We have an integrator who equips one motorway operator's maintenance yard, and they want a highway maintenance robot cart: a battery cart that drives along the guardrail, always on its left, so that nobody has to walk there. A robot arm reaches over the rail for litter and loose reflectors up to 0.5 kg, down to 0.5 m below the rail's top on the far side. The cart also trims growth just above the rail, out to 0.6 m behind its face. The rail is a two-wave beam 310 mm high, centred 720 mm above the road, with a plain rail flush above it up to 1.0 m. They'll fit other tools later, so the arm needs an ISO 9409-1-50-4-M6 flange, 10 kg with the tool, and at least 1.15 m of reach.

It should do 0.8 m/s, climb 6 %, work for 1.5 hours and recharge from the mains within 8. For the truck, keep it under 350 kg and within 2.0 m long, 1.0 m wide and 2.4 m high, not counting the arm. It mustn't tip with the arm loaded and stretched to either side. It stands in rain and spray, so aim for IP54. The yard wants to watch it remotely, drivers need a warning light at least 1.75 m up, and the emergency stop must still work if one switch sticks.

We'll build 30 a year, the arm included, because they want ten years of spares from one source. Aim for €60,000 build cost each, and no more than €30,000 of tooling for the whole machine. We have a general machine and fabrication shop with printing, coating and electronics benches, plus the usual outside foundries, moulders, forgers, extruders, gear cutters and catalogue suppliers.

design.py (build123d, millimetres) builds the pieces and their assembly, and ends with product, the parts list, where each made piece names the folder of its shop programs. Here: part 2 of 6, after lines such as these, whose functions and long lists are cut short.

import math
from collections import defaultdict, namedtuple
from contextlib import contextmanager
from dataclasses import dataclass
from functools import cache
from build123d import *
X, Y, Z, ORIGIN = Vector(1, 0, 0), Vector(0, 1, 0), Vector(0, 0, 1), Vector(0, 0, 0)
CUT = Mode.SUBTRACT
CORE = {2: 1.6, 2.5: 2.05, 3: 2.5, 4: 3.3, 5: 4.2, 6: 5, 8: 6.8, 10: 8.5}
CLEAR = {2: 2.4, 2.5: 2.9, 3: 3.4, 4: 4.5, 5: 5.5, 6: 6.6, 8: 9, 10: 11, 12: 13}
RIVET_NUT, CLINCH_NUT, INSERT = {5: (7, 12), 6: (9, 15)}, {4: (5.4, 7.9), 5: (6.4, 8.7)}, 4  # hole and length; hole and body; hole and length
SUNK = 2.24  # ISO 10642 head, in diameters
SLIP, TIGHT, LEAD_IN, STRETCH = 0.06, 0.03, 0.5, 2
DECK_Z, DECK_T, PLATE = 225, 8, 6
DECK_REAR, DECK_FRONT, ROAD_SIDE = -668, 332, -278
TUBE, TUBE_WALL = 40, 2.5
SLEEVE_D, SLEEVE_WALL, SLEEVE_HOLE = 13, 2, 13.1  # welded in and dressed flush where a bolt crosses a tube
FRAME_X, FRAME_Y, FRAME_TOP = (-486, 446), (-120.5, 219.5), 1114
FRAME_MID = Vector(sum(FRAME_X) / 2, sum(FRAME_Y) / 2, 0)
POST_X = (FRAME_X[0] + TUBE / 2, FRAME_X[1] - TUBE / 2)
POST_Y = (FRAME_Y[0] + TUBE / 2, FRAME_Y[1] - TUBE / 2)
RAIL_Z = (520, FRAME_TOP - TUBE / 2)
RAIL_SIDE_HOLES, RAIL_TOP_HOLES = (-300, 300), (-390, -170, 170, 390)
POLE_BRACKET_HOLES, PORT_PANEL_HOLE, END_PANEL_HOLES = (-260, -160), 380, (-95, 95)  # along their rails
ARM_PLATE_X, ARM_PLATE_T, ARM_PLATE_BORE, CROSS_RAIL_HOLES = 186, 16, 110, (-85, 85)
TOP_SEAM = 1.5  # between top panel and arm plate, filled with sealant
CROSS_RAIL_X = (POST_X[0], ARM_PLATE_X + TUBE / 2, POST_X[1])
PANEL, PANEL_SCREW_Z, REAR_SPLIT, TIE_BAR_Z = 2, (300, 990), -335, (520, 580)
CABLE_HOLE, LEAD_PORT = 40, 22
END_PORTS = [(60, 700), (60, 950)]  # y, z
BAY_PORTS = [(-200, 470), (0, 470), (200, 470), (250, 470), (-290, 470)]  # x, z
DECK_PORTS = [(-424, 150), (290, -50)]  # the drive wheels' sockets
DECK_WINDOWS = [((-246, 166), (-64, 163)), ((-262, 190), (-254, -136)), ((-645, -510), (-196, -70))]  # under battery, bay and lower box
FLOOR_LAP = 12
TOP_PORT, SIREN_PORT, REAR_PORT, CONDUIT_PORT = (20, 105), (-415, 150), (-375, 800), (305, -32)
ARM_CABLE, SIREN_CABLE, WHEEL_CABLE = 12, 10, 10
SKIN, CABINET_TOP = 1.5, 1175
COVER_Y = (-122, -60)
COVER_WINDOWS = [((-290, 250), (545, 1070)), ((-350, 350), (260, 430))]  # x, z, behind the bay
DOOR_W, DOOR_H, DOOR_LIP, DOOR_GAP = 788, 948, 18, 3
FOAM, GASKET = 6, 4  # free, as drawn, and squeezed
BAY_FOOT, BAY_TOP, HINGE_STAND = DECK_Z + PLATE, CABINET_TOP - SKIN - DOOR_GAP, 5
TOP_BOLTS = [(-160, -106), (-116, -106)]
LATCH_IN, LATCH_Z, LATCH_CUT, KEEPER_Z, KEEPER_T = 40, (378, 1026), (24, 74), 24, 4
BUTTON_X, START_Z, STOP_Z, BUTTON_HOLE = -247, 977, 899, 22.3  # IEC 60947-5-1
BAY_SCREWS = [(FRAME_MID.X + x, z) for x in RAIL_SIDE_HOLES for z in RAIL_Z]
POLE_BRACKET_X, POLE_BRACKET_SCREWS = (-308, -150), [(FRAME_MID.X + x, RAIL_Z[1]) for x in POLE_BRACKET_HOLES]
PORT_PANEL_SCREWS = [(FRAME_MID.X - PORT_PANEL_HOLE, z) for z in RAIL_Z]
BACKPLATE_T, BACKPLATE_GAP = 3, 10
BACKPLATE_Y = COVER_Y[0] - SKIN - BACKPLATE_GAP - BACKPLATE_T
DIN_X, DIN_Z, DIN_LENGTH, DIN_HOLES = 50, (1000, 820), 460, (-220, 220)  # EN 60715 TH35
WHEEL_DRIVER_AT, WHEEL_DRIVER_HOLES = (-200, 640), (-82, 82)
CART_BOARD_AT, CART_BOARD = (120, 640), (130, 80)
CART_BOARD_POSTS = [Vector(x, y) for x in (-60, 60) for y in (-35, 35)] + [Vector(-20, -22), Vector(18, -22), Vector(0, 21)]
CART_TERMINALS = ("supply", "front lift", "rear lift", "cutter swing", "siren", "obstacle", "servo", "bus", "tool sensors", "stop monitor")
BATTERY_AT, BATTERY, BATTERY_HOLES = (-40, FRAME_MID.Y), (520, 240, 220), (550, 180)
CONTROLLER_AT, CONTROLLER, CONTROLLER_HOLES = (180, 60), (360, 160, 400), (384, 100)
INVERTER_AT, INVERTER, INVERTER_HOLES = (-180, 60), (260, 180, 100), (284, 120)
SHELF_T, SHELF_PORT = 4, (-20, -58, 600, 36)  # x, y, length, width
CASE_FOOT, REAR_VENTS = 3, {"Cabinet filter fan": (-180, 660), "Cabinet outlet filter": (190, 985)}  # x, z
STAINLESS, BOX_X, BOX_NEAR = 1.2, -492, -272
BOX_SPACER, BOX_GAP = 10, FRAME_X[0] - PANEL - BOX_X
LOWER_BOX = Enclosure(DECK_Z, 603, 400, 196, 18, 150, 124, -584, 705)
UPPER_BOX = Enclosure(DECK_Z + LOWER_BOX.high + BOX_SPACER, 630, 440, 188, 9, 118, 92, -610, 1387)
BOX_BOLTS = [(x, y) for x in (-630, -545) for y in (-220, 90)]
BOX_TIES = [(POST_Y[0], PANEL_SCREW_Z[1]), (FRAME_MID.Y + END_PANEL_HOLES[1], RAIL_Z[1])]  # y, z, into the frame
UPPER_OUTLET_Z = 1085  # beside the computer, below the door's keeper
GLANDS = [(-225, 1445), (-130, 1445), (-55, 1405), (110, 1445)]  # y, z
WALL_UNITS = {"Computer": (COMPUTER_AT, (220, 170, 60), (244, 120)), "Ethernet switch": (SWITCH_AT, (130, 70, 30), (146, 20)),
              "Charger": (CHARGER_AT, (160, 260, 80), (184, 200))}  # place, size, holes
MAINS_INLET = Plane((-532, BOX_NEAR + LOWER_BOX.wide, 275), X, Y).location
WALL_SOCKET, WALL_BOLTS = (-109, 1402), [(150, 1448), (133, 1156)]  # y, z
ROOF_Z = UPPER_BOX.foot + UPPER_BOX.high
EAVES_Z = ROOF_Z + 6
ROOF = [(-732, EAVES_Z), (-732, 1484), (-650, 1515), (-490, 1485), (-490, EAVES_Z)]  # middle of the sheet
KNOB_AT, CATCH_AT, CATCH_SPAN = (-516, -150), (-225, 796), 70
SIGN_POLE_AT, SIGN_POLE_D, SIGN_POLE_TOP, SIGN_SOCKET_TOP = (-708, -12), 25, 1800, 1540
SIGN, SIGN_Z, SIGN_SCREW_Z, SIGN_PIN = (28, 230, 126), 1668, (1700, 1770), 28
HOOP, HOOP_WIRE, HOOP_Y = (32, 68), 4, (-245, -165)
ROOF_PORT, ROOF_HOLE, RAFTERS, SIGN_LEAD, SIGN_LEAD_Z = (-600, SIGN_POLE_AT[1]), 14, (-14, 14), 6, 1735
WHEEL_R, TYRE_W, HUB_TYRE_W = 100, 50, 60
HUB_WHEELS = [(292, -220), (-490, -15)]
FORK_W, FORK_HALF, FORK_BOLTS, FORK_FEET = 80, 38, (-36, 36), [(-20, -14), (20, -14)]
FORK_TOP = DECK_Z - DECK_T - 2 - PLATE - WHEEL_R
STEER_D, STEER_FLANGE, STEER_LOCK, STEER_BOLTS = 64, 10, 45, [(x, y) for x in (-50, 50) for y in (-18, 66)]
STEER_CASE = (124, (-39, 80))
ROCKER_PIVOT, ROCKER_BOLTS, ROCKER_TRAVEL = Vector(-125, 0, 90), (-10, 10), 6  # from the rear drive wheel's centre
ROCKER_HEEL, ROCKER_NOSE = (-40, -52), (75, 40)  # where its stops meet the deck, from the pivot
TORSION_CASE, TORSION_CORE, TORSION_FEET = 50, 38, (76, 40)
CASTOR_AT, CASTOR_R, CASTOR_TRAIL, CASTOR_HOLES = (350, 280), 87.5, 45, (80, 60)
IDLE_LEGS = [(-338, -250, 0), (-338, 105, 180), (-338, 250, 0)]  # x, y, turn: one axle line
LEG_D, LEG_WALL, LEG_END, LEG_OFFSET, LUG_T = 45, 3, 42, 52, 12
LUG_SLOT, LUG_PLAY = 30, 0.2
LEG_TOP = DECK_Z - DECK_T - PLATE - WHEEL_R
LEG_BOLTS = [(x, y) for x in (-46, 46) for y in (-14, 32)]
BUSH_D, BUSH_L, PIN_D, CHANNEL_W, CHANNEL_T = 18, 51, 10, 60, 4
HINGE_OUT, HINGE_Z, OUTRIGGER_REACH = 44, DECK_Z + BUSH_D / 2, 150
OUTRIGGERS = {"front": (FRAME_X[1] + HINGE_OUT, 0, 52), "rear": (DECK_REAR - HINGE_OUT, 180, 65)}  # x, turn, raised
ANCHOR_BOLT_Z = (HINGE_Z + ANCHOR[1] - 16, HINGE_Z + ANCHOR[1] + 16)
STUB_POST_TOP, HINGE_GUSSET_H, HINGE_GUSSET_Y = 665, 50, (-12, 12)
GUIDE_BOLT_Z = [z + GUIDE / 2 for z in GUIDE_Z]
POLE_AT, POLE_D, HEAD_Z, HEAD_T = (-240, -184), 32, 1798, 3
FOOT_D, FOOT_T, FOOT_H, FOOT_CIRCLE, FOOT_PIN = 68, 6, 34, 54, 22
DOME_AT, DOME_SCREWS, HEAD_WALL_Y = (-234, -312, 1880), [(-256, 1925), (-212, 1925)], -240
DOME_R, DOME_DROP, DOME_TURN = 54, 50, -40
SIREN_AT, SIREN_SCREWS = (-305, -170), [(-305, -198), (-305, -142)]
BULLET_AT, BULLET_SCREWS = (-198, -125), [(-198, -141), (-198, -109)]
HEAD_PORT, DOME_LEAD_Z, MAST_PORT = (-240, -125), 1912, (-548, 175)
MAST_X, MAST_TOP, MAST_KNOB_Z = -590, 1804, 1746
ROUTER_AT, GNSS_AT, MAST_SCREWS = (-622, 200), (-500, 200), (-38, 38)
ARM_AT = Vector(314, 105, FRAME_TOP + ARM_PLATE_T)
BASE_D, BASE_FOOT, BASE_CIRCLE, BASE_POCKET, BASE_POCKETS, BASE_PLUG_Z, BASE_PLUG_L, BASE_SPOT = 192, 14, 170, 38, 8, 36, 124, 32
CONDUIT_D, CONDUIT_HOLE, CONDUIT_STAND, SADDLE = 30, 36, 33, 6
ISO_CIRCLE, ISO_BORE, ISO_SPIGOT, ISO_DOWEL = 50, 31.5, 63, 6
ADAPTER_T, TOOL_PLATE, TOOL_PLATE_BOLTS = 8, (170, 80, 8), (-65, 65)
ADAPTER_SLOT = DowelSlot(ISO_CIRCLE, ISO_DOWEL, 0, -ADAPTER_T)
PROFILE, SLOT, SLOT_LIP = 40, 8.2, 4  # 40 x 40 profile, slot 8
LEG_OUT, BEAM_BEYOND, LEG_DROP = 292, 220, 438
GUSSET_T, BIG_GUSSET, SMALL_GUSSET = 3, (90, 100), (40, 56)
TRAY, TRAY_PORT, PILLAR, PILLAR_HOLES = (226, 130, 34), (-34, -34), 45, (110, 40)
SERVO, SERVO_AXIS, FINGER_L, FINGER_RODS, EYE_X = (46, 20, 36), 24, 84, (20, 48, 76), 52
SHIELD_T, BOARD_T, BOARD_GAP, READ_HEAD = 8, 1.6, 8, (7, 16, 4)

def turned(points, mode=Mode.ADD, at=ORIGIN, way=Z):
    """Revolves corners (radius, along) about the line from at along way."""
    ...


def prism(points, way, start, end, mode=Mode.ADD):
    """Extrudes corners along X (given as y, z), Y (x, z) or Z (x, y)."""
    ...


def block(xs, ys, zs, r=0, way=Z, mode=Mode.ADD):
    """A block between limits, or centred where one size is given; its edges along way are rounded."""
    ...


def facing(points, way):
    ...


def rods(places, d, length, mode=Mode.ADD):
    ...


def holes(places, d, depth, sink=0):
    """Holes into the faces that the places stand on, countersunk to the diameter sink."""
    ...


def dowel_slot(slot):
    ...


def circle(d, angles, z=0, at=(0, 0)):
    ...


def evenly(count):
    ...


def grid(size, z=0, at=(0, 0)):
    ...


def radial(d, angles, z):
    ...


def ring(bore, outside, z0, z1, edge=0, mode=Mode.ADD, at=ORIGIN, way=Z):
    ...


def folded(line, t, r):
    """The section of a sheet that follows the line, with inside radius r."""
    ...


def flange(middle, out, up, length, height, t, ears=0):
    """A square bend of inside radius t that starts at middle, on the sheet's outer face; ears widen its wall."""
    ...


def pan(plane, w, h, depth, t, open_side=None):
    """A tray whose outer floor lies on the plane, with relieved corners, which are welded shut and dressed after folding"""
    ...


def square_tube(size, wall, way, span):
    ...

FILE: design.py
# ---------------------------------------------------------------- tool

def make_tool_adapter():
    with BuildPart() as adapter:
        pilot = (ISO_BORE - SLIP) / 2  # ISO 9409-1-50-4-M6
        turned([(0, -ADAPTER_T), (41, -ADAPTER_T, -LEAD_IN), (41, 0, -LEAD_IN), (pilot, 0), (pilot, 5, -LEAD_IN), (0, 5)])
        holes(facing(circle(ISO_CIRCLE, evenly(4)), Z), CLEAR[6], ADAPTER_T)
        dowel_slot(ADAPTER_SLOT)
    return adapter.part


def make_tool_plate():
    length, width, t = TOOL_PLATE
    with BuildPart() as plate:
        block(length, width, (0, t), 8)
        holes(facing(circle(ISO_CIRCLE, evenly(4)), -Z), CLEAR[6], t, SUNK * 6)
        holes(facing([(x, 0, 0) for x in TOOL_PLATE_BOLTS], -Z), CLEAR[6], t)
    return plate.part


def profile_corners():
    a, lip = PROFILE / 2, PROFILE / 2 - SLOT_LIP
    half = [(a - 1.5, a), (SLOT / 2, a), (SLOT / 2, lip), (10, lip), (10, 12.5), (4.5, 7)]
    side = half + [(-x, y) for x, y in half[::-1]]
    return [p for turn in (lambda x, y: (x, y), lambda x, y: (-y, x), lambda x, y: (-x, -y), lambda x, y: (y, -x)) for p in (turn(*q) for q in side)]


def profile_voids():
    return [[(c.X + p.X, c.Y + p.Y) for p in (grid((5, 5))[k] for k in (0, 1, 3, 2))] for c in grid((30, 30))]


def slotted_profile(length):
    prism(profile_corners(), Z, 0, length)
    for void in profile_voids():
        prism(void, Z, 0, length, CUT)
    holes(facing([ORIGIN], -Z), CORE[8], length)
    holes(facing([ORIGIN], -Z), 8, 22)


def make_tool_beam():
    with BuildPart() as beam:
        slotted_profile(LEG_OUT - PROFILE / 2 + BEAM_BEYOND)
    return beam.part


def make_tool_leg():
    with BuildPart() as leg:
        slotted_profile(LEG_DROP)
        holes(facing([(-PROFILE / 2, 0, LEG_DROP - PROFILE / 2)], -X), 8.1, PROFILE)
    return leg.part


def make_slot_nut():
    with BuildPart() as nut:
        prism([(-7, 0), (7, 0), (7, -3), (5, -5), (-5, -5), (-7, -3)], X, -9, 9)
        holes(facing([ORIGIN], Z), 6, 5)
    return nut.part


def gusset_screws(size):
    """On the level flange and on the upright one."""
    return [Plane((size[0] - 14, 0, GUSSET_T), z_dir=Z).location, Plane((GUSSET_T, 0, size[1] - 14), z_dir=X).location]


def make_gusset(size):
    (a, b), t, y = size, GUSSET_T, -PROFILE / 2
    start = 3 * t
    with BuildPart() as gusset:
        prism([(start, 2 * t), (a, 2 * t), (a, start), (start, b), (2 * t, b), (2 * t, start)], Y, y, y + t)
        flange(Vector((start + a) / 2, y, 2 * t), -Z, Y, a - start, 34, t)
        flange(Vector(2 * t, y, (start + b) / 2), -X, Y, b - start, 34, t)
        holes(gusset_screws(size), CLEAR[6], t)
    return gusset.part


def tray_bolts():
    return [(s * (PROFILE / 2 + SMALL_GUSSET[0] - 14), 0, 0) for s in (-1, 1)]


def make_tool_tray():
    with BuildPart() as tray:
        pan(Plane(ORIGIN, X, -Z), *TRAY, PANEL, open_side=-X)
        holes(facing([ORIGIN], Z), CLEAR[8], PANEL)
        holes(facing(tray_bolts(), Z), CLEAR[6], PANEL)
        holes(facing(pillar_points(0), Z), CLEAR[4], PANEL)
        holes(facing([TRAY_PORT], Z), LEAD_PORT, PANEL)
    return tray.part


def pillar_points(z):
    return grid((PILLAR_HOLES[0] + 30, PILLAR_HOLES[1]), z)


def carrier_screws(z):
    """Into the servo, into the two sensors, and into the fixed finger."""
    return [[(x, 0, z) for x in (-12, 12)], [(s * EYE_X, y, z) for s in (-1, 1) for y in (-6, 6)], [(16, y, z) for y in (19, 27)]]


def make_gripper_plate():
    with BuildPart() as plate:
        block(PILLAR_HOLES[0] + 46, (-28, 34), (0, GUSSET_T), 4)
        holes(facing(pillar_points(0), -Z), CLEAR[4], GUSSET_T)
        holes(facing(sum(carrier_screws(0), []), -Z), CLEAR[3], GUSSET_T)
    return plate.part


def make_servo():
    with BuildPart() as servo:
        block(*SERVO[:2], (-SERVO[2], 0), 2, X)
        holes(facing([(SERVO[0] / 2, 0, -SERVO_AXIS)], X), 6.1, SERVO[0])
        holes(facing(carrier_screws(0)[0], Z), 3, 7)
    return servo.part


def horn_screws(x):
    return [(x, 0, z) for z in (-7, 7)]


def make_servo_horns():
    a = SERVO[0] / 2
    with BuildPart() as horns:
        turned([(0, -a - 4.5), (10, -a - 4.5), (10, -a - 0.2), (3, -a - 0.2), (3, a + 0.2), (10, a + 0.2), (10, a + 4.5), (0, a + 4.5)], way=X)
        for s in (-1, 1):
            holes(facing(horn_screws(s * (a + 4.5)), X * s), 3, 4.3)
    return horns.part


def make_moving_finger():
    """Dipped like the fixed finger, with the lowest rod's seat masked"""
    with BuildPart() as finger:
        prism([(-11, 13, 6), (11, 13, 6), (11, -12, 6), (5, -26, 6), (5, -58, 3), (12, -64, 2), (12, -FINGER_L, 2), (-6, -FINGER_L, 4), (-6, -26, 6), (-11, -12, 6)], X, -1, 1)
        holes(facing(horn_screws(1) + [(1, 0, -z) for z in FINGER_RODS], X), CLEAR[3], 2)
    return finger.part


def make_fixed_finger():
    """Its lowest 30 mm is dipped in liquid rubber, which is not drawn"""
    t = GUSSET_T
    with BuildPart() as finger:
        prism(folded([(24, -t / 2), (0, -t / 2), (0, -SERVO_AXIS - FINGER_L)], t, t), Y, 13, 33)
        holes(facing(carrier_screws(0)[2], Z), 3, t)
    return finger.part


def make_tool_sensor():
    with BuildPart() as sensor:
        block(20, 24, (-24, 0), 4)
        rods(facing([(0, 0, -24)], -Z), 15, 3)
        holes(facing([(0, y, 0) for y in (-6, 6)], Z), 3, 7)
    return sensor.part


def make_cable_tie():
    with BuildPart() as tie:
        block(PROFILE + 2.4, PROFILE + 2.4, 5, 2)
        block(PROFILE, PROFILE, 5, 1, mode=CUT)
        block((-PROFILE / 2 - 6, -PROFILE / 2 - 1), (-18, -12), 7)
    return tie.part


# ---------------------------------------------------------------- deck and frame

def fork_places(wheel):
    return [Pos(*wheel, WHEEL_R) * Rot(0, 0, turn) for turn in (0, 180)]


def leg_place(x, y, turn):
    return Pos(x, y, WHEEL_R) * Rot(0, 0, turn)


def under_deck(place, points, z=LEG_TOP):
    return [(place * Pos(*p, z)).position for p in points]


def steer_bolts(z):
    return [Vector(*HUB_WHEELS[0], z) + Vector(p) for p in STEER_BOLTS]


def torsion_bolts(z):
    return grid(TORSION_FEET, z, (HUB_WHEELS[1][0] + ROCKER_PIVOT.X, HUB_WHEELS[1][1]))


def make_deck():
    (front, *_), (rear, *_) = OUTRIGGERS.values()
    near, far, end, step = POST_Y[1] - 22, POST_Y[1] + 22, FRAME_X[1] + PANEL, COVER_Y[0]
    nose, back = HUB_WHEELS[0][0] + 80, ROAD_SIDE + 22
    ear = lambda x, y: [(x + 85, far, 20), (x + 62, y + 48, 8), (x - 62, y + 48, 8), (x - 85, far, 20)]  # for the wheels on the rail's side
    with BuildPart() as deck:
        prism([(DECK_REAR, ROAD_SIDE, 4), (DECK_FRONT, ROAD_SIDE, 4), (DECK_FRONT, back, 4), (nose, back, 4), (nose, step, 12), (end, step, 3), (end, near, 12), (front + 5, near, 2),
               (front + 5, far, 2), *ear(*CASTOR_AT), *ear(*IDLE_LEGS[-1][:2]), (rear - 5, far, 2), (rear - 5, near, 2), (DECK_REAR, near, 12)], Z, -DECK_T, 0)
        for xs, ys in DECK_WINDOWS:
            block(xs, ys, (-DECK_T, 0), 25, mode=CUT)
        bolts = [(p.X, p.Y, 0) for leg in IDLE_LEGS for p in under_deck(leg_place(*leg), LEG_BOLTS)]
        holes(facing(bolts + steer_bolts(0) + torsion_bolts(0) + grid(CASTOR_HOLES, 0, CASTOR_AT) + grid(BATTERY_HOLES, 0, BATTERY_AT), Z), 8, DECK_T)
        holes(facing(BOX_BOLTS, Z), 6, DECK_T)
        holes(facing(DECK_PORTS, Z), BUTTON_HOLE, DECK_T)
        holes(facing(HUB_WHEELS[:1], Z), STEER_D + 2, DECK_T)
    return deck.part


def make_floor_plate():
    """Closes the deck's window under the battery"""
    with BuildPart() as plate:
        block(*[(a - FLOOR_LAP, b + FLOOR_LAP) for a, b in DECK_WINDOWS[0]], (0, SKIN), 10)
    return plate.part


def make_steering_pad():
    """Fills the gap between deck and bay under the steering drive"""
    with BuildPart() as pad:
        block(STEER_CASE[0], (STEER_CASE[1][0], COVER_Y[0] - HUB_WHEELS[0][1] - 8), (0, PLATE), 6)
        holes(facing(STEER_BOLTS, -Z), CLEAR[8], PLATE)
        holes(facing([ORIGIN], -Z), STEER_D + 2, PLATE)
    return pad.part


def make_sill(way, posts):
    """Welded along the deck, it carries the wheels' loads to the posts"""
    half = (posts[1] - posts[0] - TUBE) / 2
    with BuildPart() as sill:
        square_tube(TUBE, TUBE_WALL, way, (-half, half))
    return sill.part


def make_hinge_gusset():
    """Braces an outrigger's hinge bush against its post"""
    reach = HINGE_OUT - BUSH_D / 2
    with BuildPart() as gusset:
        prism([(0, 0), (reach, 0), (reach, BUSH_D - 2), (8, HINGE_GUSSET_H), (0, HINGE_GUSSET_H)], Y, -PLATE / 2, PLATE / 2)
    return gusset.part


def make_post(top, across_x=(), across_y=(), panel=False):
    """Stands on the deck; bolt holes go right through, and the holes for the end panel's rivet nuts lie on +x"""
    with BuildPart() as post:
        square_tube(TUBE, TUBE_WALL, Z, (0, top - DECK_Z))
        for heights, way in ((across_x, X), (across_y, Y)):
            if heights:
                holes(facing([way * TUBE / 2 + Z * (z - DECK_Z) for z in heights], way), SLEEVE_HOLE, TUBE)
        if panel:
            holes(facing([(TUBE / 2, 0, z - DECK_Z) for z in PANEL_SCREW_Z], X), RIVET_NUT[5][0], TUBE_WALL)
    return post.part


def make_aerial_mast():
    with BuildPart() as mast:
        add(make_post(MAST_TOP))
        holes(facing([(-TUBE / 2, 0, MAST_KNOB_Z - DECK_Z)], -X), RIVET_NUT[5][0], TUBE_WALL)
    return mast.part


def make_long_rail():
    half = (POST_X[1] - POST_X[0] - TUBE) / 2
    with BuildPart() as rail:
        square_tube(TUBE, TUBE_WALL, X, (-half, half))
        holes(facing([(x, -TUBE / 2, 0) for x in (*RAIL_SIDE_HOLES, *POLE_BRACKET_HOLES, PORT_PANEL_HOLE)], -Y), RIVET_NUT[6][0], TUBE_WALL)
        holes(facing([(x, 0, TUBE / 2) for x in RAIL_TOP_HOLES], Z), RIVET_NUT[5][0], TUBE_WALL)
    return rail.part


def make_cross_rail():
    half = (POST_Y[1] - POST_Y[0] - TUBE) / 2
    with BuildPart() as rail:
        square_tube(TUBE, TUBE_WALL, Y, (-half, half))
        holes(facing([(0, y, TUBE / 2) for y in CROSS_RAIL_HOLES], Z), SLEEVE_HOLE, TUBE)
        holes(facing([(-TUBE / 2, y, 0) for y in END_PANEL_HOLES], -X), RIVET_NUT[5][0], TUBE_WALL)
    return rail.part


def make_tie_bar():
    """Leads the rear actuator's thrust from the stub post past the mast into the frame"""
    with BuildPart() as bar:
        block((DECK_REAR + 12, FRAME_X[0] + TUBE - 12), (0, PLATE), TIE_BAR_Z, 4, Y)
    return bar.part


def arm_plate_bolts(z):
    return [Vector(x, FRAME_MID.Y + y, z) for x in CROSS_RAIL_X[1:] for y in CROSS_RAIL_HOLES]


def make_arm_plate():
    t, at = ARM_PLATE_T, (ARM_AT.X, ARM_AT.Y)
    with BuildPart() as plate:
        block((ARM_PLATE_X, FRAME_X[1]), (FRAME_Y[0] + 1, FRAME_Y[1]), (0, t), 5)
        holes(facing(arm_plate_bolts(t), Z), CLEAR[8], t)
        holes(facing(circle(BASE_CIRCLE, evenly(4), t, at), Z), 8, t)
        holes(facing(circle(BASE_CIRCLE, (0,), t, at), Z), ISO_DOWEL, t)
        holes(facing([(*CONDUIT_PORT, t)], Z), CONDUIT_HOLE, t)
        holes(facing([(*at, t)], Z), ARM_PLATE_BORE, t)
    return plate.part


def rail_top_screws(z, xs):
    return facing([(FRAME_MID.X + x, y, z) for x in xs for y in POST_Y], Z)


def earth_point(z):
    return Pos(FRAME_MID.X + RAIL_TOP_HOLES[1], POST_Y[1], z)


def make_top_panel():
    with BuildPart() as panel:
        block((FRAME_X[0], ARM_PLATE_X - TOP_SEAM), (FRAME_Y[0] + 1, FRAME_Y[1]), (0, PANEL), 4)
        holes(rail_top_screws(PANEL, RAIL_TOP_HOLES[::2]), CLEAR[5], PANEL)
        holes(facing([TOP_PORT, SIREN_PORT], -Z), CABLE_HOLE, PANEL)
    return panel.part


def shelf_nuts():
    return facing(grid(CONTROLLER_HOLES, 0, CONTROLLER_AT) + grid(INVERTER_HOLES, 0, INVERTER_AT), -Z)


def make_shelf():
    half, (x, y, length, width) = (POST_X[1] - POST_X[0] - TUBE) / 2 - 10, SHELF_PORT
    with BuildPart() as shelf:
        block((FRAME_MID.X - half, FRAME_MID.X + half), (FRAME_Y[0] + 2, FRAME_Y[1] - 2), (0, SHELF_T), 4)
        block((x - length / 2, x + length / 2), (y - width / 2, y + width / 2), (0, SHELF_T), 12, mode=CUT)
        holes(rail_top_screws(SHELF_T, RAIL_TOP_HOLES[::3]) + [earth_point(SHELF_T)], CLEAR[5], SHELF_T)
        holes(shelf_nuts(), CLINCH_NUT[5][0], SHELF_T)
    return shelf.part


def end_panel_screws(x, way):
    """Two into the far post, two into the cross rail."""
    return facing([(x, POST_Y[1], z) for z in PANEL_SCREW_Z] + [(x, FRAME_MID.Y + y, RAIL_Z[1]) for y in END_PANEL_HOLES], way)


def guide_bolts(y, x):
    return [Vector(x, y, z) for z in GUIDE_BOLT_Z]


def make_end_panel():
    with BuildPart() as panel:
        block((0, PANEL), (COVER_Y[1] + 0.5, FRAME_Y[1] - 2 * TUBE_WALL), (DECK_Z + 5, FRAME_TOP + PANEL), 2, X)
        holes(end_panel_screws(0, -X), CLEAR[5], PANEL)
        holes(facing([(0, POST_Y[1], z) for z in (*GUIDE_BOLT_Z, *ANCHOR_BOLT_Z)], -X), CLEAR[8], PANEL)
        holes(facing([(0, *p) for p in END_PORTS], -X), CABLE_HOLE, PANEL)
        block((0, PANEL), (POST_Y[1] - 23, POST_Y[1] + TUBE), (0, DECK_Z + HINGE_GUSSET_H + 8), 4, X, CUT)
    return panel.part


def make_port_panel():
    """Stays on, with its cables, when the rear panel comes off"""
    with BuildPart() as panel:
        block((POST_X[0] + TUBE / 2 + 2, REAR_SPLIT - 1), (0, PANEL), (DECK_Z + 5, FRAME_TOP + PANEL), 4, Y)
        holes(facing([(x, 0, z) for x, z in PORT_PANEL_SCREWS], -Y), CLEAR[6], PANEL)
        holes(facing([(REAR_PORT[0], 0, REAR_PORT[1])], -Y), CABLE_HOLE, PANEL)
    return panel.part


def make_rear_panel():
    """Battery, inverter and arm controller come out behind it"""
    with BuildPart() as panel:
        block((REAR_SPLIT, POST_X[1] - 8), (0, PANEL), (DECK_Z + 5, FRAME_TOP + PANEL), 4, Y)
        holes(facing([(x, 0, z) for x, z in BAY_SCREWS], -Y), CLEAR[6], PANEL)
        with Locations(*[(x, 0, z) for x, z in REAR_VENTS.values()]):
            Box(LOWER_BOX.vent_cut, 2 * PANEL, LOWER_BOX.vent_cut, mode=CUT)
    return panel.part


# ---------------------------------------------------------------- orange cabinet

def bay_holes(y):
    holes(facing([(x, y, z) for x, z in BAY_SCREWS + POLE_BRACKET_SCREWS], -Y), CLEAR[6], SKIN)
    holes(facing([(x, y, z) for x, z in BAY_PORTS], -Y), CABLE_HOLE, SKIN)


def make_cover():
    t, width, foot, deep = SKIN, FRAME_X[1] - FRAME_X[0] + 2 * PANEL, DECK_Z + 1, COVER_Y[1] - COVER_Y[0]
    with BuildPart() as cover:
        pan(Plane((FRAME_MID.X, COVER_Y[0], (foot + CABINET_TOP) / 2), X, Y), width, CABINET_TOP - foot, deep, t, open_side=-Z)
        bay_holes(COVER_Y[0])
        holes(facing(guide_bolts(POST_Y[0], FRAME_X[1] + PANEL), X), CLEAR[8], t)
        holes(facing([(FRAME_X[0] - PANEL, *BOX_TIES[0])], -X), CLEAR[5], t)
        holes(facing([(*p, CABINET_TOP) for p in TOP_BOLTS], Z), CLEAR[6], t)
        for xs, zs in COVER_WINDOWS:
            block(xs, (COVER_Y[0], COVER_Y[0] + t), zs, 20, Y, CUT)
    return cover.part


def make_cover_back():
    """Closes the step behind the cover's top"""
    a, b, top = FRAME_X[0] - 0.5, FRAME_X[1] + 0.5, CABINET_TOP - SKIN
    low, high, step = FRAME_TOP + PANEL + 1, FRAME_TOP + ARM_PLATE_T + 1, ARM_PLATE_X - 2
    with BuildPart() as back:
        prism([(a, low), (step, low, 2), (step, high, 2), (b, high), (b, top, -2), (a, top, -2)], Y, COVER_Y[1] - SKIN, COVER_Y[1])
    return back.part


def foot_screws(z):
    return circle(FOOT_CIRCLE, evenly(4), z, POLE_AT)


def make_bay():
    inset = 2 * (SKIN + DOOR_GAP)
    with BuildPart() as bay:
        pan(Plane((0, COVER_Y[0], (BAY_FOOT + BAY_TOP) / 2), X, -Y), DOOR_W - inset, BAY_TOP - BAY_FOOT, COVER_Y[0] - ROAD_SIDE - SKIN - GASKET, SKIN)
        bay_holes(COVER_Y[0] - SKIN)
        holes(facing(foot_screws(BAY_TOP), Z), CLEAR[5], SKIN)
        holes(facing(steer_bolts(BAY_FOOT), -Z), CLEAR[8], SKIN)
        holes(facing([(*HUB_WHEELS[0], BAY_FOOT)], -Z), STEER_D + 2, SKIN)
        xs, zs = COVER_WINDOWS[0]
        block(xs, (COVER_Y[0] - SKIN, COVER_Y[0]), zs, 20, Y, CUT)  # the cabinet fan's air reaches the backplate
    return bay.part


def make_pole_bracket():
    """Lies under the bay's top and carries the camera pole's foot to the frame"""
    t, wall, top = PLATE, COVER_Y[0] - SKIN, BAY_TOP - SKIN
    with BuildPart() as bracket:
        prism(folded([(wall - t / 2, RAIL_Z[1] - TUBE / 2), (wall - t / 2, top - t / 2), (POLE_AT[1] - FOOT_D / 2, top - t / 2)], t, 8), X, *POLE_BRACKET_X)
        holes(facing([(x, wall, z) for x, z in POLE_BRACKET_SCREWS], Y), CLEAR[6], t)
        holes(facing(foot_screws(top), Z), CLEAR[5], t)
    return bracket.part


def make_door_leaf(door):
    """In a door's own frame: x toward the latches, y up, z out of its face."""
    with BuildPart() as leaf:
        pan(Plane(ORIGIN, X, -Z), door.wide, door.high, door.lip, door.t)
        for x, y in door.latches:
            block((x - LATCH_CUT[0] / 2, x + LATCH_CUT[0] / 2), (y - LATCH_CUT[1] / 2, y + LATCH_CUT[1] / 2), (-door.t, 0), 2, mode=CUT)
        if door.buttons:
            holes(facing(door.buttons, Z), BUTTON_HOLE, door.t)
    return leaf.part


def make_gasket(door):
    w, h = door.wide - 4 * door.t, door.high - 4 * door.t
    with BuildPart() as gasket:
        block(w, h, (-FOAM, 0), 2)
        block(w - 20, h - 20, (-FOAM, 0), 3, mode=CUT)
    return gasket.part


def make_keeper():
    """The angle that a latch's tongue catches behind; its leg lies on the wall at x = 0"""
    t = KEEPER_T
    with BuildPart() as keeper:
        prism(folded([(-LATCH_IN - 9, t / 2 - KEEPER_Z), (-t / 2, t / 2 - KEEPER_Z), (-t / 2, -KEEPER_Z - 34)], t, t), Y, 13, 63)
    return keeper.part


def make_latch(t):
    (w, h), under = LATCH_CUT, -t
    with BuildPart() as latch:
        block(w + 5, h + 6, (0, 3), 2)
        block(w - 0.2, h - 0.2, (-12, 0), 2)
        ring(0, 20, -KEEPER_Z + 0.1, 0)
        block(w - 6, (-8, h / 2 - 4), (1.5, 3), 1, mode=CUT)
        block(w - 8, (-7, h / 2 - 5), (1.5, 3.5 if t == SKIN else 16), 1)
        ring(12, 14, 2, 3, mode=CUT, at=Y * -22)
        for s in (-1, 1):
            prism([(s * (w / 2 - 1), under), (s * (w / 2 + 0.6), under), (s * (w / 2 - 0.1), under - 6), (s * (w / 2 - 1), under - 6)], Y, -20, 20)
        holes(facing([(0, 0, -KEEPER_Z)], -Z), 8.1, 10)
    return latch.part


def make_latch_tongue():
    with BuildPart() as tongue:
        prism([(-9, -KEEPER_Z - 3), (9, -KEEPER_Z - 3), (9, -KEEPER_Z - 2), (4, -KEEPER_Z), (-9, -KEEPER_Z)], Y, -10, 32)
        ring(0, 8, -KEEPER_Z, -KEEPER_Z + 9.9)
    return tongue.part

def make_hinge_half(door=None):
    """A weld-on hinge along y. The half on the wall has the pin, and a lug that stops its door's lip."""
    span = (-30, 0) if door else (0.1, 30)
    web = (span[0] + 2, span[1] - 2)
    with BuildPart() as half:
        ring(0, 9, *span, 2, way=Y)
        if door:
            swing = math.radians(door.swing)
            wall = HINGE_STAND + door.t + DOOR_GAP
            prism([(0, -1), (wall, -1), (wall, -14), (wall - 2, -14), (wall - 2, -4.5), (0, -4.5)], Y, *web)
            block((-7, -1), web, (-2, (HINGE_STAND + 7 * math.cos(swing)) / math.sin(swing)))
            ring(0, 5, 0, 18, way=Y)
        else:
            block((0, HINGE_STAND), web, (0.5, 4))
            ring(0, 5.1, 0, 19, mode=CUT, way=Y)
    return half.part


def make_button(head_d, head_h):
    with BuildPart() as button:
        ring(0, 22, -42, 0)
        turned([(0, 0), (14.5, 0), (14.5, 5, -1), (10, 5), (10, head_h - 10), (head_d / 2, head_h - 10), (head_d / 2, head_h, 6), (0, head_h)]
               if head_d > 30 else [(0, 0), (14.5, 0), (14.5, head_h - 2, -1), (head_d / 2, head_h - 2), (head_d / 2, head_h, 1.5), (0, head_h)])
    return button.part


def make_sleeve(bore, outside, length, edge=0):
    with BuildPart() as sleeve:
        ring(bore, outside, 0, length, edge)
    return sleeve.part


def on_backplate(x, z, out=0):
    return Plane((x, BACKPLATE_Y - out, z), X, -Y).location


def backplate_nuts():
    points = [(DIN_X + x, z) for x in DIN_HOLES for z in DIN_Z] + [(WHEEL_DRIVER_AT[0] + x, WHEEL_DRIVER_AT[1]) for x in WHEEL_DRIVER_HOLES]
    return facing([(*p, -BACKPLATE_T) for p in points], -Z)


def make_backplate():
    (x0, z0), *_, (x1, z1) = BAY_SCREWS
    t = BACKPLATE_T
    with BuildPart() as plate:
        block((x0 - 20, x1 + 20), (z0 - 20, z1 + 20), (-t, 0), 5)
        holes(facing(BAY_SCREWS, Z), CLEAR[6], t)
        holes(backplate_nuts(), CLINCH_NUT[4][0], t)
        holes(facing([p + Vector(CART_BOARD_AT) for p in CART_BOARD_POSTS], Z), 2.5, t)
    return plate.part


def cart_terminal(name):
    """Six terminals along the lower edge, four along the upper."""
    k = CART_TERMINALS.index(name)
    return Vector(-47 + 18 * k, -33, BOARD_T) if k < 6 else Vector(-42 + 28 * (k - 6), 33, BOARD_T)


def make_cart_board():
    with BuildPart() as board:
        block(*CART_BOARD, (0, BOARD_T))
        holes(facing(CART_BOARD_POSTS, -Z), 2.7, BOARD_T)
    return board.part


def make_din_rail():
    with BuildPart() as rail:  # EN 60715 TH35-7.5
        prism(folded([(-17.5, 7), (-13, 7), (-13, 0.5), (13, 0.5), (13, 7), (17.5, 7)], 1, 0.5), X, -DIN_LENGTH / 2, DIN_LENGTH / 2)
        holes(facing([(x, 0, 1) for x in DIN_HOLES], Z), CLEAR[4], 1)
    return rail.part


def make_din_device(wide, high, deep):
    half = [(17.6, 7.5), (17.6, 6.5), (16.9, 6.5), (17.6, 3), (19, 3), (19, 18), (21, 18), (21, 3), (high / 2, 3), (high / 2, deep - 20), (23, deep - 20), (23, deep)]
    with BuildPart() as device:
        prism(half + [(-y, z) for y, z in half[::-1]], X, -wide / 2, wide / 2)
        holes(facing(grid((wide / 2, high / 2 + 23), deep - 20), Z), 6, 5)
    return device.part


def make_case(size, bolts, m):
    """A bought unit on feet, with cooling grooves in its lid"""
    with BuildPart() as case:
        block(*size[:2], (2, size[2]), 6)
        for p in bolts:
            block(tuple(sorted((p.X + math.copysign(1.5 * m, p.X), 0.8 * p.X))), (p.Y - 2 * m, p.Y + 2 * m), (0, CASE_FOOT), 3)
        holes(facing(bolts, -Z), CLEAR[m], CASE_FOOT)
        with Locations((0, 0, size[2])), GridLocations(0, size[1] / 8, 1, 5):
            Box(0.7 * size[0], 4, 6, mode=CUT)
    return case.part


def make_grommet(grip, hole=CABLE_HOLE, bore=None, leads=()):
    """Open for a bundle, closed round one cable of the size bore or round several leads, or blind."""
    r, inner = hole / 2, hole / 2 - 3 if bore is None else bore / 2
    with BuildPart() as grommet:
        turned([(inner, -1.5), (r + 2, -1.5), (r + 2, 0), (r, 0), (r, grip), (r + 0.7, grip), (r - 0.5, grip + 1.5), (inner, grip + 1.5)])
        for x, y, d in leads:
            holes(facing([(x, y, -1.5)], -Z), d, grip + 3)
    return grommet.part


def make_bulkhead_socket(length):
    """With its plug or cap on, to that length."""
    with BuildPart() as socket_:
        turned([(0, -20), (11, -20), (11, 0), (14.5, 0), (14.5, 4), (12, 4), (12, 7), (14, 7), (14, 22, 2), (8, length), (0, length)])
    return socket_.part


# ---------------------------------------------------------------- stainless boxes

def on_box_wall(y, z, inside=False):
    return Plane((BOX_X - STAINLESS * inside, y, z), Y, -X if inside else X).location


def unit_screws(name, inside):
    at, _, pattern = WALL_UNITS[name]
    return [on_box_wall(p.X, p.Y, inside) for p in grid(pattern, 0, at)]


def vent_cut(box, y):
    a = box.vent_cut / 2
    block((box.vent_x - a, box.vent_x + a), (y - 2, y + 2), (box.vent_z - a, box.vent_z + a), 0, Y, CUT)


def box_shell(box, units, open_side=None):
    t = STAINLESS
    pan(Plane((BOX_X, BOX_NEAR + box.wide / 2, box.foot + box.high / 2), Y, -X), box.wide, box.high, box.deep, t, open_side)
    holes(facing([(*p, box.foot) for p in BOX_BOLTS], -Z), CLEAR[6], t)
    holes([place for name in units for place in unit_screws(name, False)], CLINCH_NUT[4][0], t)
    holes([on_box_wall(y, z) for y, z in END_PORTS if 0 < z - box.foot < box.high], CABLE_HOLE - 4, t)


def make_lower_box():
    with BuildPart() as box:
        box_shell(LOWER_BOX, ["Charger"])
        holes(facing([(*p, UPPER_BOX.foot - BOX_SPACER) for p in BOX_BOLTS], Z), CLEAR[6], STAINLESS)
        holes([on_box_wall(*CATCH_AT)], CLEAR[4], STAINLESS)
        holes([MAINS_INLET], BUTTON_HOLE, STAINLESS)
        holes(facing(torsion_bolts(DECK_Z), -Z), CLEAR[10], STAINLESS)
        for y in (BOX_NEAR, BOX_NEAR + LOWER_BOX.wide):
            vent_cut(LOWER_BOX, y)
    return box.part


def make_upper_box():
    near, t = BOX_NEAR, STAINLESS
    with BuildPart() as box:
        box_shell(UPPER_BOX, ["Computer", "Ethernet switch"], open_side=-Y)
        block((BOX_X - t, BOX_X), (near + t, near + 2 * t), (UPPER_BOX.foot + 3 * t, ROOF_Z - 3 * t))
        holes([on_box_wall(*p) for p in GLANDS + [WALL_SOCKET]], 16.3, t)
        holes([on_box_wall(*p) for p in BOX_TIES + WALL_BOLTS], CLEAR[6], t)
        holes(facing([(*p, ROOF_Z) for p in (ROOF_PORT, KNOB_AT)], Z), ROOF_HOLE, t)
        holes([on_box_wall(CATCH_AT[0], CATCH_AT[1] + CATCH_SPAN)], CLEAR[4], t)
    return box.part


def make_vented_side():
    """Lies flat: x as on the cart, y up, z outward."""
    box, t = UPPER_BOX, STAINLESS
    a = box.vent_cut / 2
    with BuildPart() as side:
        block((BOX_X - box.deep, BOX_X), (box.foot, ROOF_Z), (0, t))
        for z in (box.vent_z, UPPER_OUTLET_Z):
            block((box.vent_x - a, box.vent_x + a), (z - a, z + a), (0, t), mode=CUT)
    return side.part


def make_roof():
    with BuildPart() as roof:
        prism(folded(ROOF, STAINLESS, STAINLESS), Y, BOX_NEAR - 4, BOX_NEAR + UPPER_BOX.wide + 4)
        holes([on_roof(*KNOB_AT), on_roof(SIGN_POLE_AT[0] + SIGN_LEAD, SIGN_POLE_AT[1])], CLEAR[6], STAINLESS + 0.1)
    return roof.part


def on_roof(x, y):
    """The place on the roof's outer face, square to its slope."""
    (x0, z0), (x1, z1) = ROOF[1:3] if x < ROOF[2][0] else ROOF[2:4]
    along = Vector(x1 - x0, 0, z1 - z0).normalized()
    return Plane((x, y, z0 + (x - x0) * along.Z / along.X + STAINLESS / 2 / along.X), along, along.cross(Y)).location


def make_gable():
    inside = folded(ROOF, STAINLESS, STAINLESS)[len(ROOF):]
    with BuildPart() as gable:
        corners = [(x, z, 2 * bool(r)) for x, z, r in inside]
        step = BOX_X - UPPER_BOX.deep + 8
        prism(corners + [(step, EAVES_Z), (step, ROOF_Z), (corners[0][0], ROOF_Z)], Y, 0, STAINLESS)
    return gable.part


def make_vent(box, fan, t=STAINLESS):
    """A slatted filter grille that snaps into its cut-out."""
    a, cut = box.vent / 2, box.vent_cut / 2
    slats = round(box.vent / (12 if box is UPPER_BOX else 9))
    pitch = (box.vent - 14) / slats
    with BuildPart() as vent:
        block(2 * a, 2 * a, (0, 7), 4)
        block(2 * cut - 0.4, 2 * cut - 0.4, (-40 if fan else -14, 0), 2)
        for y in (7 - a + k * pitch for k in range(slats)):
            prism([(y, 7), (y + pitch / 2, 7), (y + pitch, 1), (y + pitch / 2, 1)], X, 7 - a, a - 7, CUT)
        block(2 * cut - 5, 2 * cut - 5, (-10, 1.4), mode=CUT)
        holes(facing([ORIGIN], Z), 2 * cut - 8, 40)
        for s in (-1, 1):
            prism([(s * (cut - 1), -t), (s * (cut + 0.6), -t), (s * (cut - 0.2), -t - 6), (s * (cut - 1), -t - 6)], Y, -15, 15)
        if fan:
            ring(0, 36, -40, -16)
            with Locations((0, 0, -28)), PolarLocations(cut / 2 + 6, 5):
                Box(cut - 17, 20, 1.5, rotation=(50, 0, 0))
    return vent.part


def make_gland():
    with BuildPart() as gland:
        ring(0, 16, -9, 0)
        with BuildSketch():
            RegularPolygon(11, 6, major_radius=False)
        extrude(amount=6)
        turned([(0, 6), (10.5, 6), (10.5, 24, 4), (6.5, 24), (5.5, 36), (0, 36)])
        holes(facing([Z * 36], Z), 9, 45)
    return gland.part


def make_wall_socket():
    with BuildPart() as socket_:
        turned([(0, -9), (8, -9), (8, 0), (10.5, 0), (10.5, 3), (8, 3), (8, 8, -0.5), (6, 8), (6, 3), (0, 3)])
    return socket_.part


def make_box_catch():
    with BuildPart() as catch:
        block(22, (-18, 22), (0, 16), 3)
        block(18, (22, CATCH_SPAN + 14), (0, 9), 3)
        holes(facing([ORIGIN, Y * CATCH_SPAN], -Z), 4, 8)
    return catch.part


def make_knob_aerial():
    with BuildPart() as aerial:
        turned([(0, -7), (2.6, -7), (3.8, -STAINLESS), (3.2, -STAINLESS), (3.2, 0), (8, 0), (8, 3), (2.5, 5), (2.5, 20), (0, 20)])
        with Locations((0, 0, 28)):
            Sphere(14)
    return aerial.part


# ---------------------------------------------------------------- sign, masts and what they carry

def sign_foot():
    return on_roof(*SIGN_POLE_AT)


def mitre_to_roof():
    split(bisect_by=Plane(ORIGIN, z_dir=Plane(sign_foot()).z_dir))
    holes(facing([(0, -20, SIGN_PIN)], -Y), 5, 40)


def make_sign_socket():
    with BuildPart() as socket_:
        square_tube(30, 2, Z, (-20, round(SIGN_SOCKET_TOP - sign_foot().position.Z)))
        mitre_to_roof()
    return socket_.part


def make_sign_pole():
    foot = sign_foot().position.Z
    with BuildPart() as pole:
        ring(SIGN_POLE_D - 4, SIGN_POLE_D, -20, SIGN_POLE_TOP - foot)
        mitre_to_roof()
        holes(facing([(0, -20, z - foot) for z in (*SIGN_SCREW_Z, SIGN_LEAD_Z)], -Y), CLEAR[5], 40)
    return pole.part


def make_sign_shelf():
    with BuildPart() as shelf:
        prism([(-56, -SIGN[1] - 22, 4), (16, -SIGN[1] - 22, 4), (22, 22, 8), (-22, 22, 8), (-56, -150, 20)], Z, -2, 0)
        holes(facing([ORIGIN], Z), SIGN_POLE_D + 0.4, 2)
    return shelf.part


def make_sign_hoop():
    (wide, high), r = HOOP, 2 * HOOP_WIRE
    with BuildPart() as hoop:
        with BuildLine(Plane.XZ) as path:
            FilletPolyline((0, 0), (0, high), (wide, high), (wide, 0), radius=r)
        with BuildSketch():
            Circle(HOOP_WIRE / 2)
        sweep(path=path.line)
    return hoop.part


def make_sign_case():
    deep, wide, high = SIGN
    with BuildPart() as case:
        block(deep, (-wide, 0), (0, high), 1.5)
        block((deep / 2 - 3, deep), (5 - wide, -5), (5, high - 5), mode=CUT)
        holes(facing([(0, 0, z - SIGN_Z) for z in SIGN_SCREW_Z], Y), 5, 13)
    return case.part


def make_sign_face():
    deep, wide, high = SIGN
    with BuildPart() as face:
        block((deep / 2 - 3, deep / 2 - 1), (5 - wide, -5), (5, high - 5))
    return face.part


def make_stub_aerial():
    with BuildPart() as aerial:
        r = SIGN_POLE_D / 2
        turned([(0, -14), (r - 2.05, -14, -1), (r - 2.05, 0), (r, 0), (r, 4, 2), (4, 4), (3, 36, 2), (0, 36)])
    return aerial.part


def collar_screw():
    return radial(POLE_D + 16, (0,), FOOT_PIN)


def make_pole_foot():
    bore = POLE_D / 2 + 0.15
    with BuildPart() as foot:
        turned([(bore - 3, 0), (FOOT_D / 2, 0, -LEAD_IN), (FOOT_D / 2, FOOT_T, -LEAD_IN), (bore + 5, FOOT_T), (bore + 5, FOOT_H, -1), (bore, FOOT_H, -LEAD_IN), (bore, 3), (bore - 3, 3)])
        holes(facing(circle(FOOT_CIRCLE, evenly(4)), -Z), CLEAR[5], FOOT_T)
        holes(facing([(0, -FOOT_D / 2, FOOT_PIN)], -Y), CLEAR[5], FOOT_D)
        holes(collar_screw(), 5, 10)
    return foot.part


def make_camera_pole():
    length = HEAD_Z - BAY_TOP
    with BuildPart() as pole:
        ring(POLE_D - 4, POLE_D, 3, length - 3)
        holes(facing([(0, -POLE_D, z) for z in (FOOT_PIN, length - FOOT_PIN)], -Y), CLEAR[5], 2 * POLE_D)
    return pole.part


def make_head_plate():
    t, edge = HEAD_T, HEAD_WALL_Y + 2 * HEAD_T
    with BuildPart() as plate:
        prism([(-338, edge + 4, 5), (-292, edge + 4, 2), (-292, edge), (-182, edge), (-182, edge + 4, 2), (-166, edge + 4, 5), (-166, -76, 5), (-338, -76, 5)], Z, 0, t)
        flange(Vector(-237, edge, 0), -Y, Z, 110, 148, t)
        holes(facing(foot_screws(t), Z), CLEAR[5], t)
        holes(facing(SIREN_SCREWS + BULLET_SCREWS, -Z), CLEAR[5], t)
        holes(facing([(x, HEAD_WALL_Y, z - HEAD_Z) for x, z in DOME_SCREWS], -Y), CLEAR[5], t)
        holes(facing([HEAD_PORT], -Z) + facing([(DOME_AT[0], HEAD_WALL_Y, DOME_LEAD_Z - HEAD_Z)], -Y), LEAD_PORT, t)
    return plate.part


def make_dome_body():
    back = HEAD_WALL_Y - DOME_AT[1]
    with BuildPart() as body:
        turned([(0, 14), (20.1, 14), (20.1, 0), (62, 0, 2), (60, 74, 14), (36, 84, 8), (0, 86)])
        block(70, (0, back), (20, 72), 6, Y)
        turned([(0, 70), (5, 70), (3.5, 166, 2), (0, 166)], at=Vector(-24, back - 8, 0))
        block((-34, 8), (-63, -40), (6, 78), 5, Y)  # the loudspeaker's cover
        with Locations((-13, -63, 30)), Locations(Plane.XZ), GridLocations(0, 6, 1, 6):
            Box(26, 2.5, 3, mode=CUT)
        holes(facing([(x - DOME_AT[0], back, z - DOME_AT[2]) for x, z in DOME_SCREWS], Y), 5, 10)
    return body.part


def make_dome_yoke():
    with BuildPart() as yoke:
        with Locations((0, 0, -DOME_DROP)):
            Sphere(DOME_R)
        split(bisect_by=Plane.XY.offset(-1), keep=Keep.BOTTOM)
        turned([(0, 13.9), (20, 13.9), (20, -0.3), (59, -0.3), (57, -5), (46, -24), (0, -24)])
        ring(0, 2 * DOME_R - 10, -26, 26, mode=CUT, at=Z * -DOME_DROP, way=Y)
        block(4 * DOME_R, 52, (-3 * DOME_R, -22), mode=CUT)
        ring(0, 12.1, -34, 34, mode=CUT, at=Z * -DOME_DROP, way=Y)
        ring(2 * DOME_R - 2, 2 * DOME_R + 2, -DOME_DROP - 0.5, -DOME_DROP + 0.5, mode=CUT)
    return yoke.part


def make_dome_head():
    r = DOME_R - 5.5
    with BuildPart() as head:
        turned([(0, -25.7), (r, -25.7, 8), (r, 25.7, 8), (0, 25.7)], way=Y)
        ring(0, 12, -33.9, 33.9, way=Y)
        holes(facing([(r, 0, 0)], X), 24, 6)
        holes(facing([(r, y, z) for y in (-14, 14) for z in (-20, 20)], X), 11, 10)
    return head.part


def make_siren():
    """Its origin is the middle of its foot."""
    with BuildPart() as siren:
        block((-42, 46), 88, (0, 92), 10, Y)
        block((-134, 6), 118, (90, 150), 4)
        turned([(0, 30), (34, 30), (37, 80, 60), (52, 126), (48, 126), (32, 80, 60), (18, 56), (14, 104, 8), (0, 104)], at=Z * 60, way=-X)
        block((-128, -14), (55, 58), (140, 298), 3, Y)
        block((-118, -66), (-60, -58), (100, 140), 2, Y)
        rods(facing([(p.X, -60, p.Y) for p in grid((44, 32), 0, (-92, 120))], -Y), 4, 1)
        ring(10, 16, -62, -58, 0.5, at=Vector(-50, 0, 116), way=Y)
        holes(facing([(0, y - SIREN_AT[1], 0) for _, y in SIREN_SCREWS], -Z), 5, 10)
    return siren.part


def make_beacon():
    with BuildPart() as beacon:
        turned([(45, 0), (50, 0), (50, 10), (48, 10), (46, 134, 40), (0, 134), (0, 131), (43, 131, 37)])
        for z in range(22, 90, 13):
            ring(93, 97, z, z + 2)
    return beacon.part


def make_bullet_camera():
    with BuildPart() as camera:
        turned([(0, 0), (23, 0), (23, 11, 3), (9, 11), (9, 34), (0, 34)])
        turned([(0, -22), (26, -22, 10), (26, 72, 2), (21, 72), (21, 68), (0, 68)], at=Z * 56, way=X)
        prism([(-10, 76), (100, 76), (104, 84), (-10, 84)], Y, -24, 24)
        holes(facing([(0, y - BULLET_AT[1], 0) for _, y in BULLET_SCREWS], -Z), 5, 9)
    return camera.part


def make_mast_knob():
    with BuildPart() as knob:
        turned([(0, -10), (2.5, -10), (2.5, 0), (5, 0), (5, 14), (8, 14), (8, 24, 2), (0, 24)])
    return knob.part


def make_mast_cap():
    with BuildPart() as cap:
        block(60, 100, (0, PLATE), 5)
        holes(facing([(0, y, 0) for y in MAST_SCREWS], -Z), 5, PLATE)
        holes(facing([ORIGIN], -Z), 12, PLATE)
    return cap.part


def mast_screws(z):
    """Into the router and into the satellite aerial."""
    return [(ROUTER_AT[0] - 12, ROUTER_AT[1] + y, z) for y in (-30, 30)] + [(*GNSS_AT, z)]


def make_mast_plate():
    with BuildPart() as plate:
        block((MAST_X - 100, MAST_X + 125), (POST_Y[1] - 55, POST_Y[1] + 55), (0, HEAD_T), 25)
        holes(facing([(MAST_X, POST_Y[1] + y, 0) for y in MAST_SCREWS] + mast_screws(0), -Z), CLEAR[5], HEAD_T)
        holes(facing([MAST_PORT], -Z), LEAD_PORT, HEAD_T)
    return plate.part


def make_router():
    with BuildPart() as router:
        block(46, 96, (0, 122), 8)
        block((-36, -20), 40, (62, 116), 6, Y)
        holes(facing([(-12, y, 0) for y in (-30, 30)], -Z), 5, 10)
    return router.part


def make_whip():
    with BuildPart() as whip:
        turned([(0, 0), (5, 0), (5, 36), (3, 42), (2, 200, 1.5), (0, 200)])
    return whip.part


def make_gnss_aerial():
    with BuildPart() as aerial:
        turned([(0, 10), (2.5, 10), (2.5, 0), (34, 0), (34, 16, 10), (0, 26)])
    return aerial.part


# ---------------------------------------------------------------- wheels and outriggers

def lead_slot(way, ys):
    """The hub's lead leaves its hollow axle through this, clear of the tyre"""
    r = WHEEL_CABLE / 2 + 1
    block(tuple(sorted((-way * r, way * FORK_W))), ys, 2 * r, r - 0.5, Y, CUT)


def make_fork_plate(inner=False):
    """Half of the steered wheel's fork, about the wheel's centre."""
    t, y, r = PLATE, -FORK_HALF - PLATE / 2, FORK_W / 2
    with BuildPart() as fork:
        prism(folded([(y, -52), (y, FORK_TOP + t / 2), (-0.5, FORK_TOP + t / 2)], t, 8), X, -r, r)
        prism([(-r, -52, r), (r, -52, r), (r, 2 * FORK_TOP), (-r, 2 * FORK_TOP)], Y, -2 * FORK_HALF, 0, Mode.INTERSECT)
        holes(facing([(0, -FORK_HALF, z) for z in FORK_BOLTS], Y), CLEAR[8], t)
        holes(facing([(*p, FORK_TOP) for p in FORK_FEET], -Z), CLEAR[8], t)
        if inner:
            lead_slot(1, (y - t, y + t))
    return fork.part


def make_steering_case():
    """Stands on the bay's floor; worm, motor, driver and a sealed crossed roller bearing are inside"""
    with BuildPart() as case:
        block(*STEER_CASE, (0, STEER_FLANGE), 6)
        block(80, STEER_CASE[1], (0, 70), 10)
        ring(0, 52, -150, 0, 3, at=Vector(0, 26, 42), way=X)
        holes(facing(STEER_BOLTS, -Z), CLEAR[8], STEER_FLANGE)
        turned([(0, 0), *[(r + 0.05, z) for r, z in steering_race()], (0, 30.1)], CUT)
    return case.part


def steering_race():
    r = STEER_D / 2
    return [(r, 0), (r, 12), (r + 3, 15), (r, 18), (r, 30)]


def steering_screws():
    return [p for turn in (0, 180) for p in under_deck(Rot(0, 0, turn), FORK_FEET, WHEEL_R + FORK_TOP + PLATE - BAY_FOOT - SKIN)]


def make_steering_output():
    face = steering_screws()[0].Z
    with BuildPart() as output:
        turned([(0, face), (STEER_D / 2, face, -LEAD_IN), *steering_race()[1:-1], (STEER_D / 2, 29.9), (0, 29.9)])
        holes(facing(steering_screws(), -Z), 8, 16)
    return output.part


def make_rocker():
    """One of the two arms on which the rear drive wheel is sprung, about the wheel's centre. Nose and heel meet the deck at the ends of its travel"""
    x, _, z = ROCKER_PIVOT
    deck = DECK_Z - DECK_T - WHEEL_R - z
    stops = [ROCKER_PIVOT + Vector(along, 0, deck).rotate(Axis.Y, math.copysign(ROCKER_TRAVEL, along)) for along in ROCKER_NOSE + ROCKER_HEEL]
    with BuildPart() as rocker:
        prism([(-30, -54, 14), (20, -54, 14), (20, 54, 14), *[(p.X, p.Z) for p in stops], (stops[-1].X, z, 10), (x - 26, z - 18, 14), (-40, -16, 30)], Y, -PLATE / 2, PLATE / 2)
        holes(facing([(0, PLATE / 2, up) for up in FORK_BOLTS] + [(x + along, PLATE / 2, z) for along in ROCKER_BOLTS], Y), CLEAR[8], PLATE)
        lead_slot(1, PLATE)
    return rocker.part


def make_torsion_case():
    top = DECK_Z - DECK_T - WHEEL_R - ROCKER_PIVOT.Z
    with BuildPart() as case:
        block(TORSION_CASE, 2 * FORK_HALF - 1, TORSION_CASE, 8, Y)
        block(TORSION_FEET[0] + 20, 2 * FORK_HALF - 1, (top - PLATE, top), 3)
        ring(0, TORSION_CORE + 0.1, -FORK_HALF, FORK_HALF, mode=CUT, way=Y)
        holes(facing(grid(TORSION_FEET, top), Z), CLEAR[8], PLATE)
    return case.part


def make_torsion_core():
    """With its rubber cords"""
    with BuildPart() as core:
        ring(0, TORSION_CORE, -FORK_HALF, FORK_HALF, way=Y)
        for s in (-1, 1):
            holes(facing([(x, s * FORK_HALF, 0) for x in ROCKER_BOLTS], Y * s), 8, 16)
    return core.part


def make_castor_plate():
    """The castor's origin is the middle of its plate's upper face"""
    with BuildPart() as plate:
        block(CASTOR_HOLES[0] + 24, CASTOR_HOLES[1] + 24, (-PLATE, 0), 8)
        turned([(0, -PLATE), (32, -PLATE), (32, -16), (8, -16), (8, -24.1), (16, -24.1), (16, -28), (0, -28)])
        holes(facing(grid(CASTOR_HOLES), Z), CLEAR[8], PLATE)
    return plate.part


def castor_axle():
    return Vector(-CASTOR_TRAIL, 0, CASTOR_R - DECK_Z + DECK_T)


def make_castor_fork():
    (x, _, z), w = castor_axle(), TYRE_W / 2 + 3
    with BuildPart() as fork:
        prism([(30, -16), (-30, -16), (x - 18, z - 16, 14), (x + 14, z - 16, 14), (30, -40)], Y, -w - 3, w + 3)
        block(4 * CASTOR_R, 2 * w, (z - 20, -24), mode=CUT)
        ring(0, 20, -w - 6, w + 6, 1, at=castor_axle(), way=Y)
        holes(facing([Z * -16], Z), 16.1, 8)
    return fork.part


def make_castor_wheel():
    w, hub = TYRE_W / 2, TYRE_W / 2 + 2.9
    with BuildPart() as wheel:
        turned([(10.05, -hub), (22, -hub), (24, -10), (62, -10), (64, -w), (CASTOR_R, -w, 10), (CASTOR_R, w, 10), (64, w), (62, 10), (24, 10), (22, hub), (10.05, hub)], way=Y)
    return wheel.part


def make_hub_stator():
    with BuildPart() as stator:
        ring(0, 25, -FORK_HALF, FORK_HALF, way=Y)
        ring(0, 118, -22, 22, way=Y)
        for s in (-1, 1):
            block(26, tuple(sorted((s * (FORK_HALF - 9), s * FORK_HALF))), 96, 12, Y)
            holes(facing([(0, s * FORK_HALF, z) for z in FORK_BOLTS], Y * s), 8, 9)
    return stator.part


def make_hub_rotor():
    w = FORK_HALF - 11
    with BuildPart() as rotor:
        ring(25.1, 144, -w, w, 2, way=Y)
        ring(0, 119, -22.2, 22.2, mode=CUT, way=Y)
        for s in (-1, 1):
            holes(facing([(p.X, s * w, p.Y) for p in circle(130, evenly(6))], Y * s), 6, 2)
    return rotor.part


def make_tyre(rim, width, knobs):
    w = width / 2
    with BuildPart() as tyre:
        turned([(rim / 2, 5 - w), (rim / 2 + 10, -w, 10), (WHEEL_R, 2 - w, 12), (WHEEL_R, w - 2, 12), (rim / 2 + 10, w, 10), (rim / 2, w - 5)], way=Y)
        if knobs:
            with Locations(Plane.XZ.offset(w - 8), Plane.XZ.offset(8 - w)), PolarLocations(WHEEL_R, knobs, 180 / knobs):
                Box(12, 6, 22, mode=CUT)
        else:
            for y in (-10, 7):
                ring(2 * WHEEL_R - 5, 2 * WHEEL_R + 2, y, y + 3, mode=CUT, way=Y)
    return tyre.part


def make_idle_hub():
    w = TYRE_W / 2 - 4
    with BuildPart() as hub:
        turned([(10.05, -w), (22, -w, 3), (24, -14), (60, -14), (62, -w), (66, -w), (66, w), (62, w), (60, 14), (24, 14), (22, w, 3), (10.05, w)], way=Y)
        with Locations(Plane.XZ), PolarLocations(42, 10):
            Box(42, 3, 2 * w - 8)
        ring(100, 106, 3 - w, w - 3, way=Y)
    return hub.part


def make_wheel_sleeve():
    w = TYRE_W / 2 - 4
    with BuildPart() as sleeve:
        turned([(6.1, -w - 3), (13, -w - 3), (13, -w - 0.1), (10, -w - 0.1), (10, w + 0.1), (13, w + 0.1), (13, w + 3), (6.1, w + 3)], way=Y)
    return sleeve.part


def make_leg_plate():
    with BuildPart() as plate:
        block(120, (-28, 46), (0, PLATE), 6)
        holes(facing(LEG_BOLTS, -Z), CLEAR[8], PLATE)
    return plate.part


def make_leg_tube():
    with BuildPart() as tube:
        ring(LEG_D - 2 * LEG_WALL, LEG_D, 0, LEG_TOP - LEG_END)
        block(2 * LEG_D, LUG_T + LUG_PLAY, (0, LUG_SLOT), mode=CUT)
    return tube.part


def make_axle_lug():
    """Stands in the leg tube's slot, and is welded along all four of its edges."""
    a, top = LEG_D / 2 + 4, LEG_END + LUG_SLOT
    with BuildPart() as lug:
        prism([(-a, -a, a), (a, -a, a), (a, top), (-a, top)], Y, -LUG_T / 2, LUG_T / 2)
        holes(facing([Y * LUG_T / 2], Y), 12.5, LUG_T)
    return lug.part


def channel(floor, top, start, end):
    """A folded channel along x that opens upward."""
    y, z = (CHANNEL_W - CHANNEL_T) / 2, floor + CHANNEL_T / 2
    prism(folded([(-y, top), (-y, z), (y, z), (y, top)], CHANNEL_T, CHANNEL_T), X, start, end)
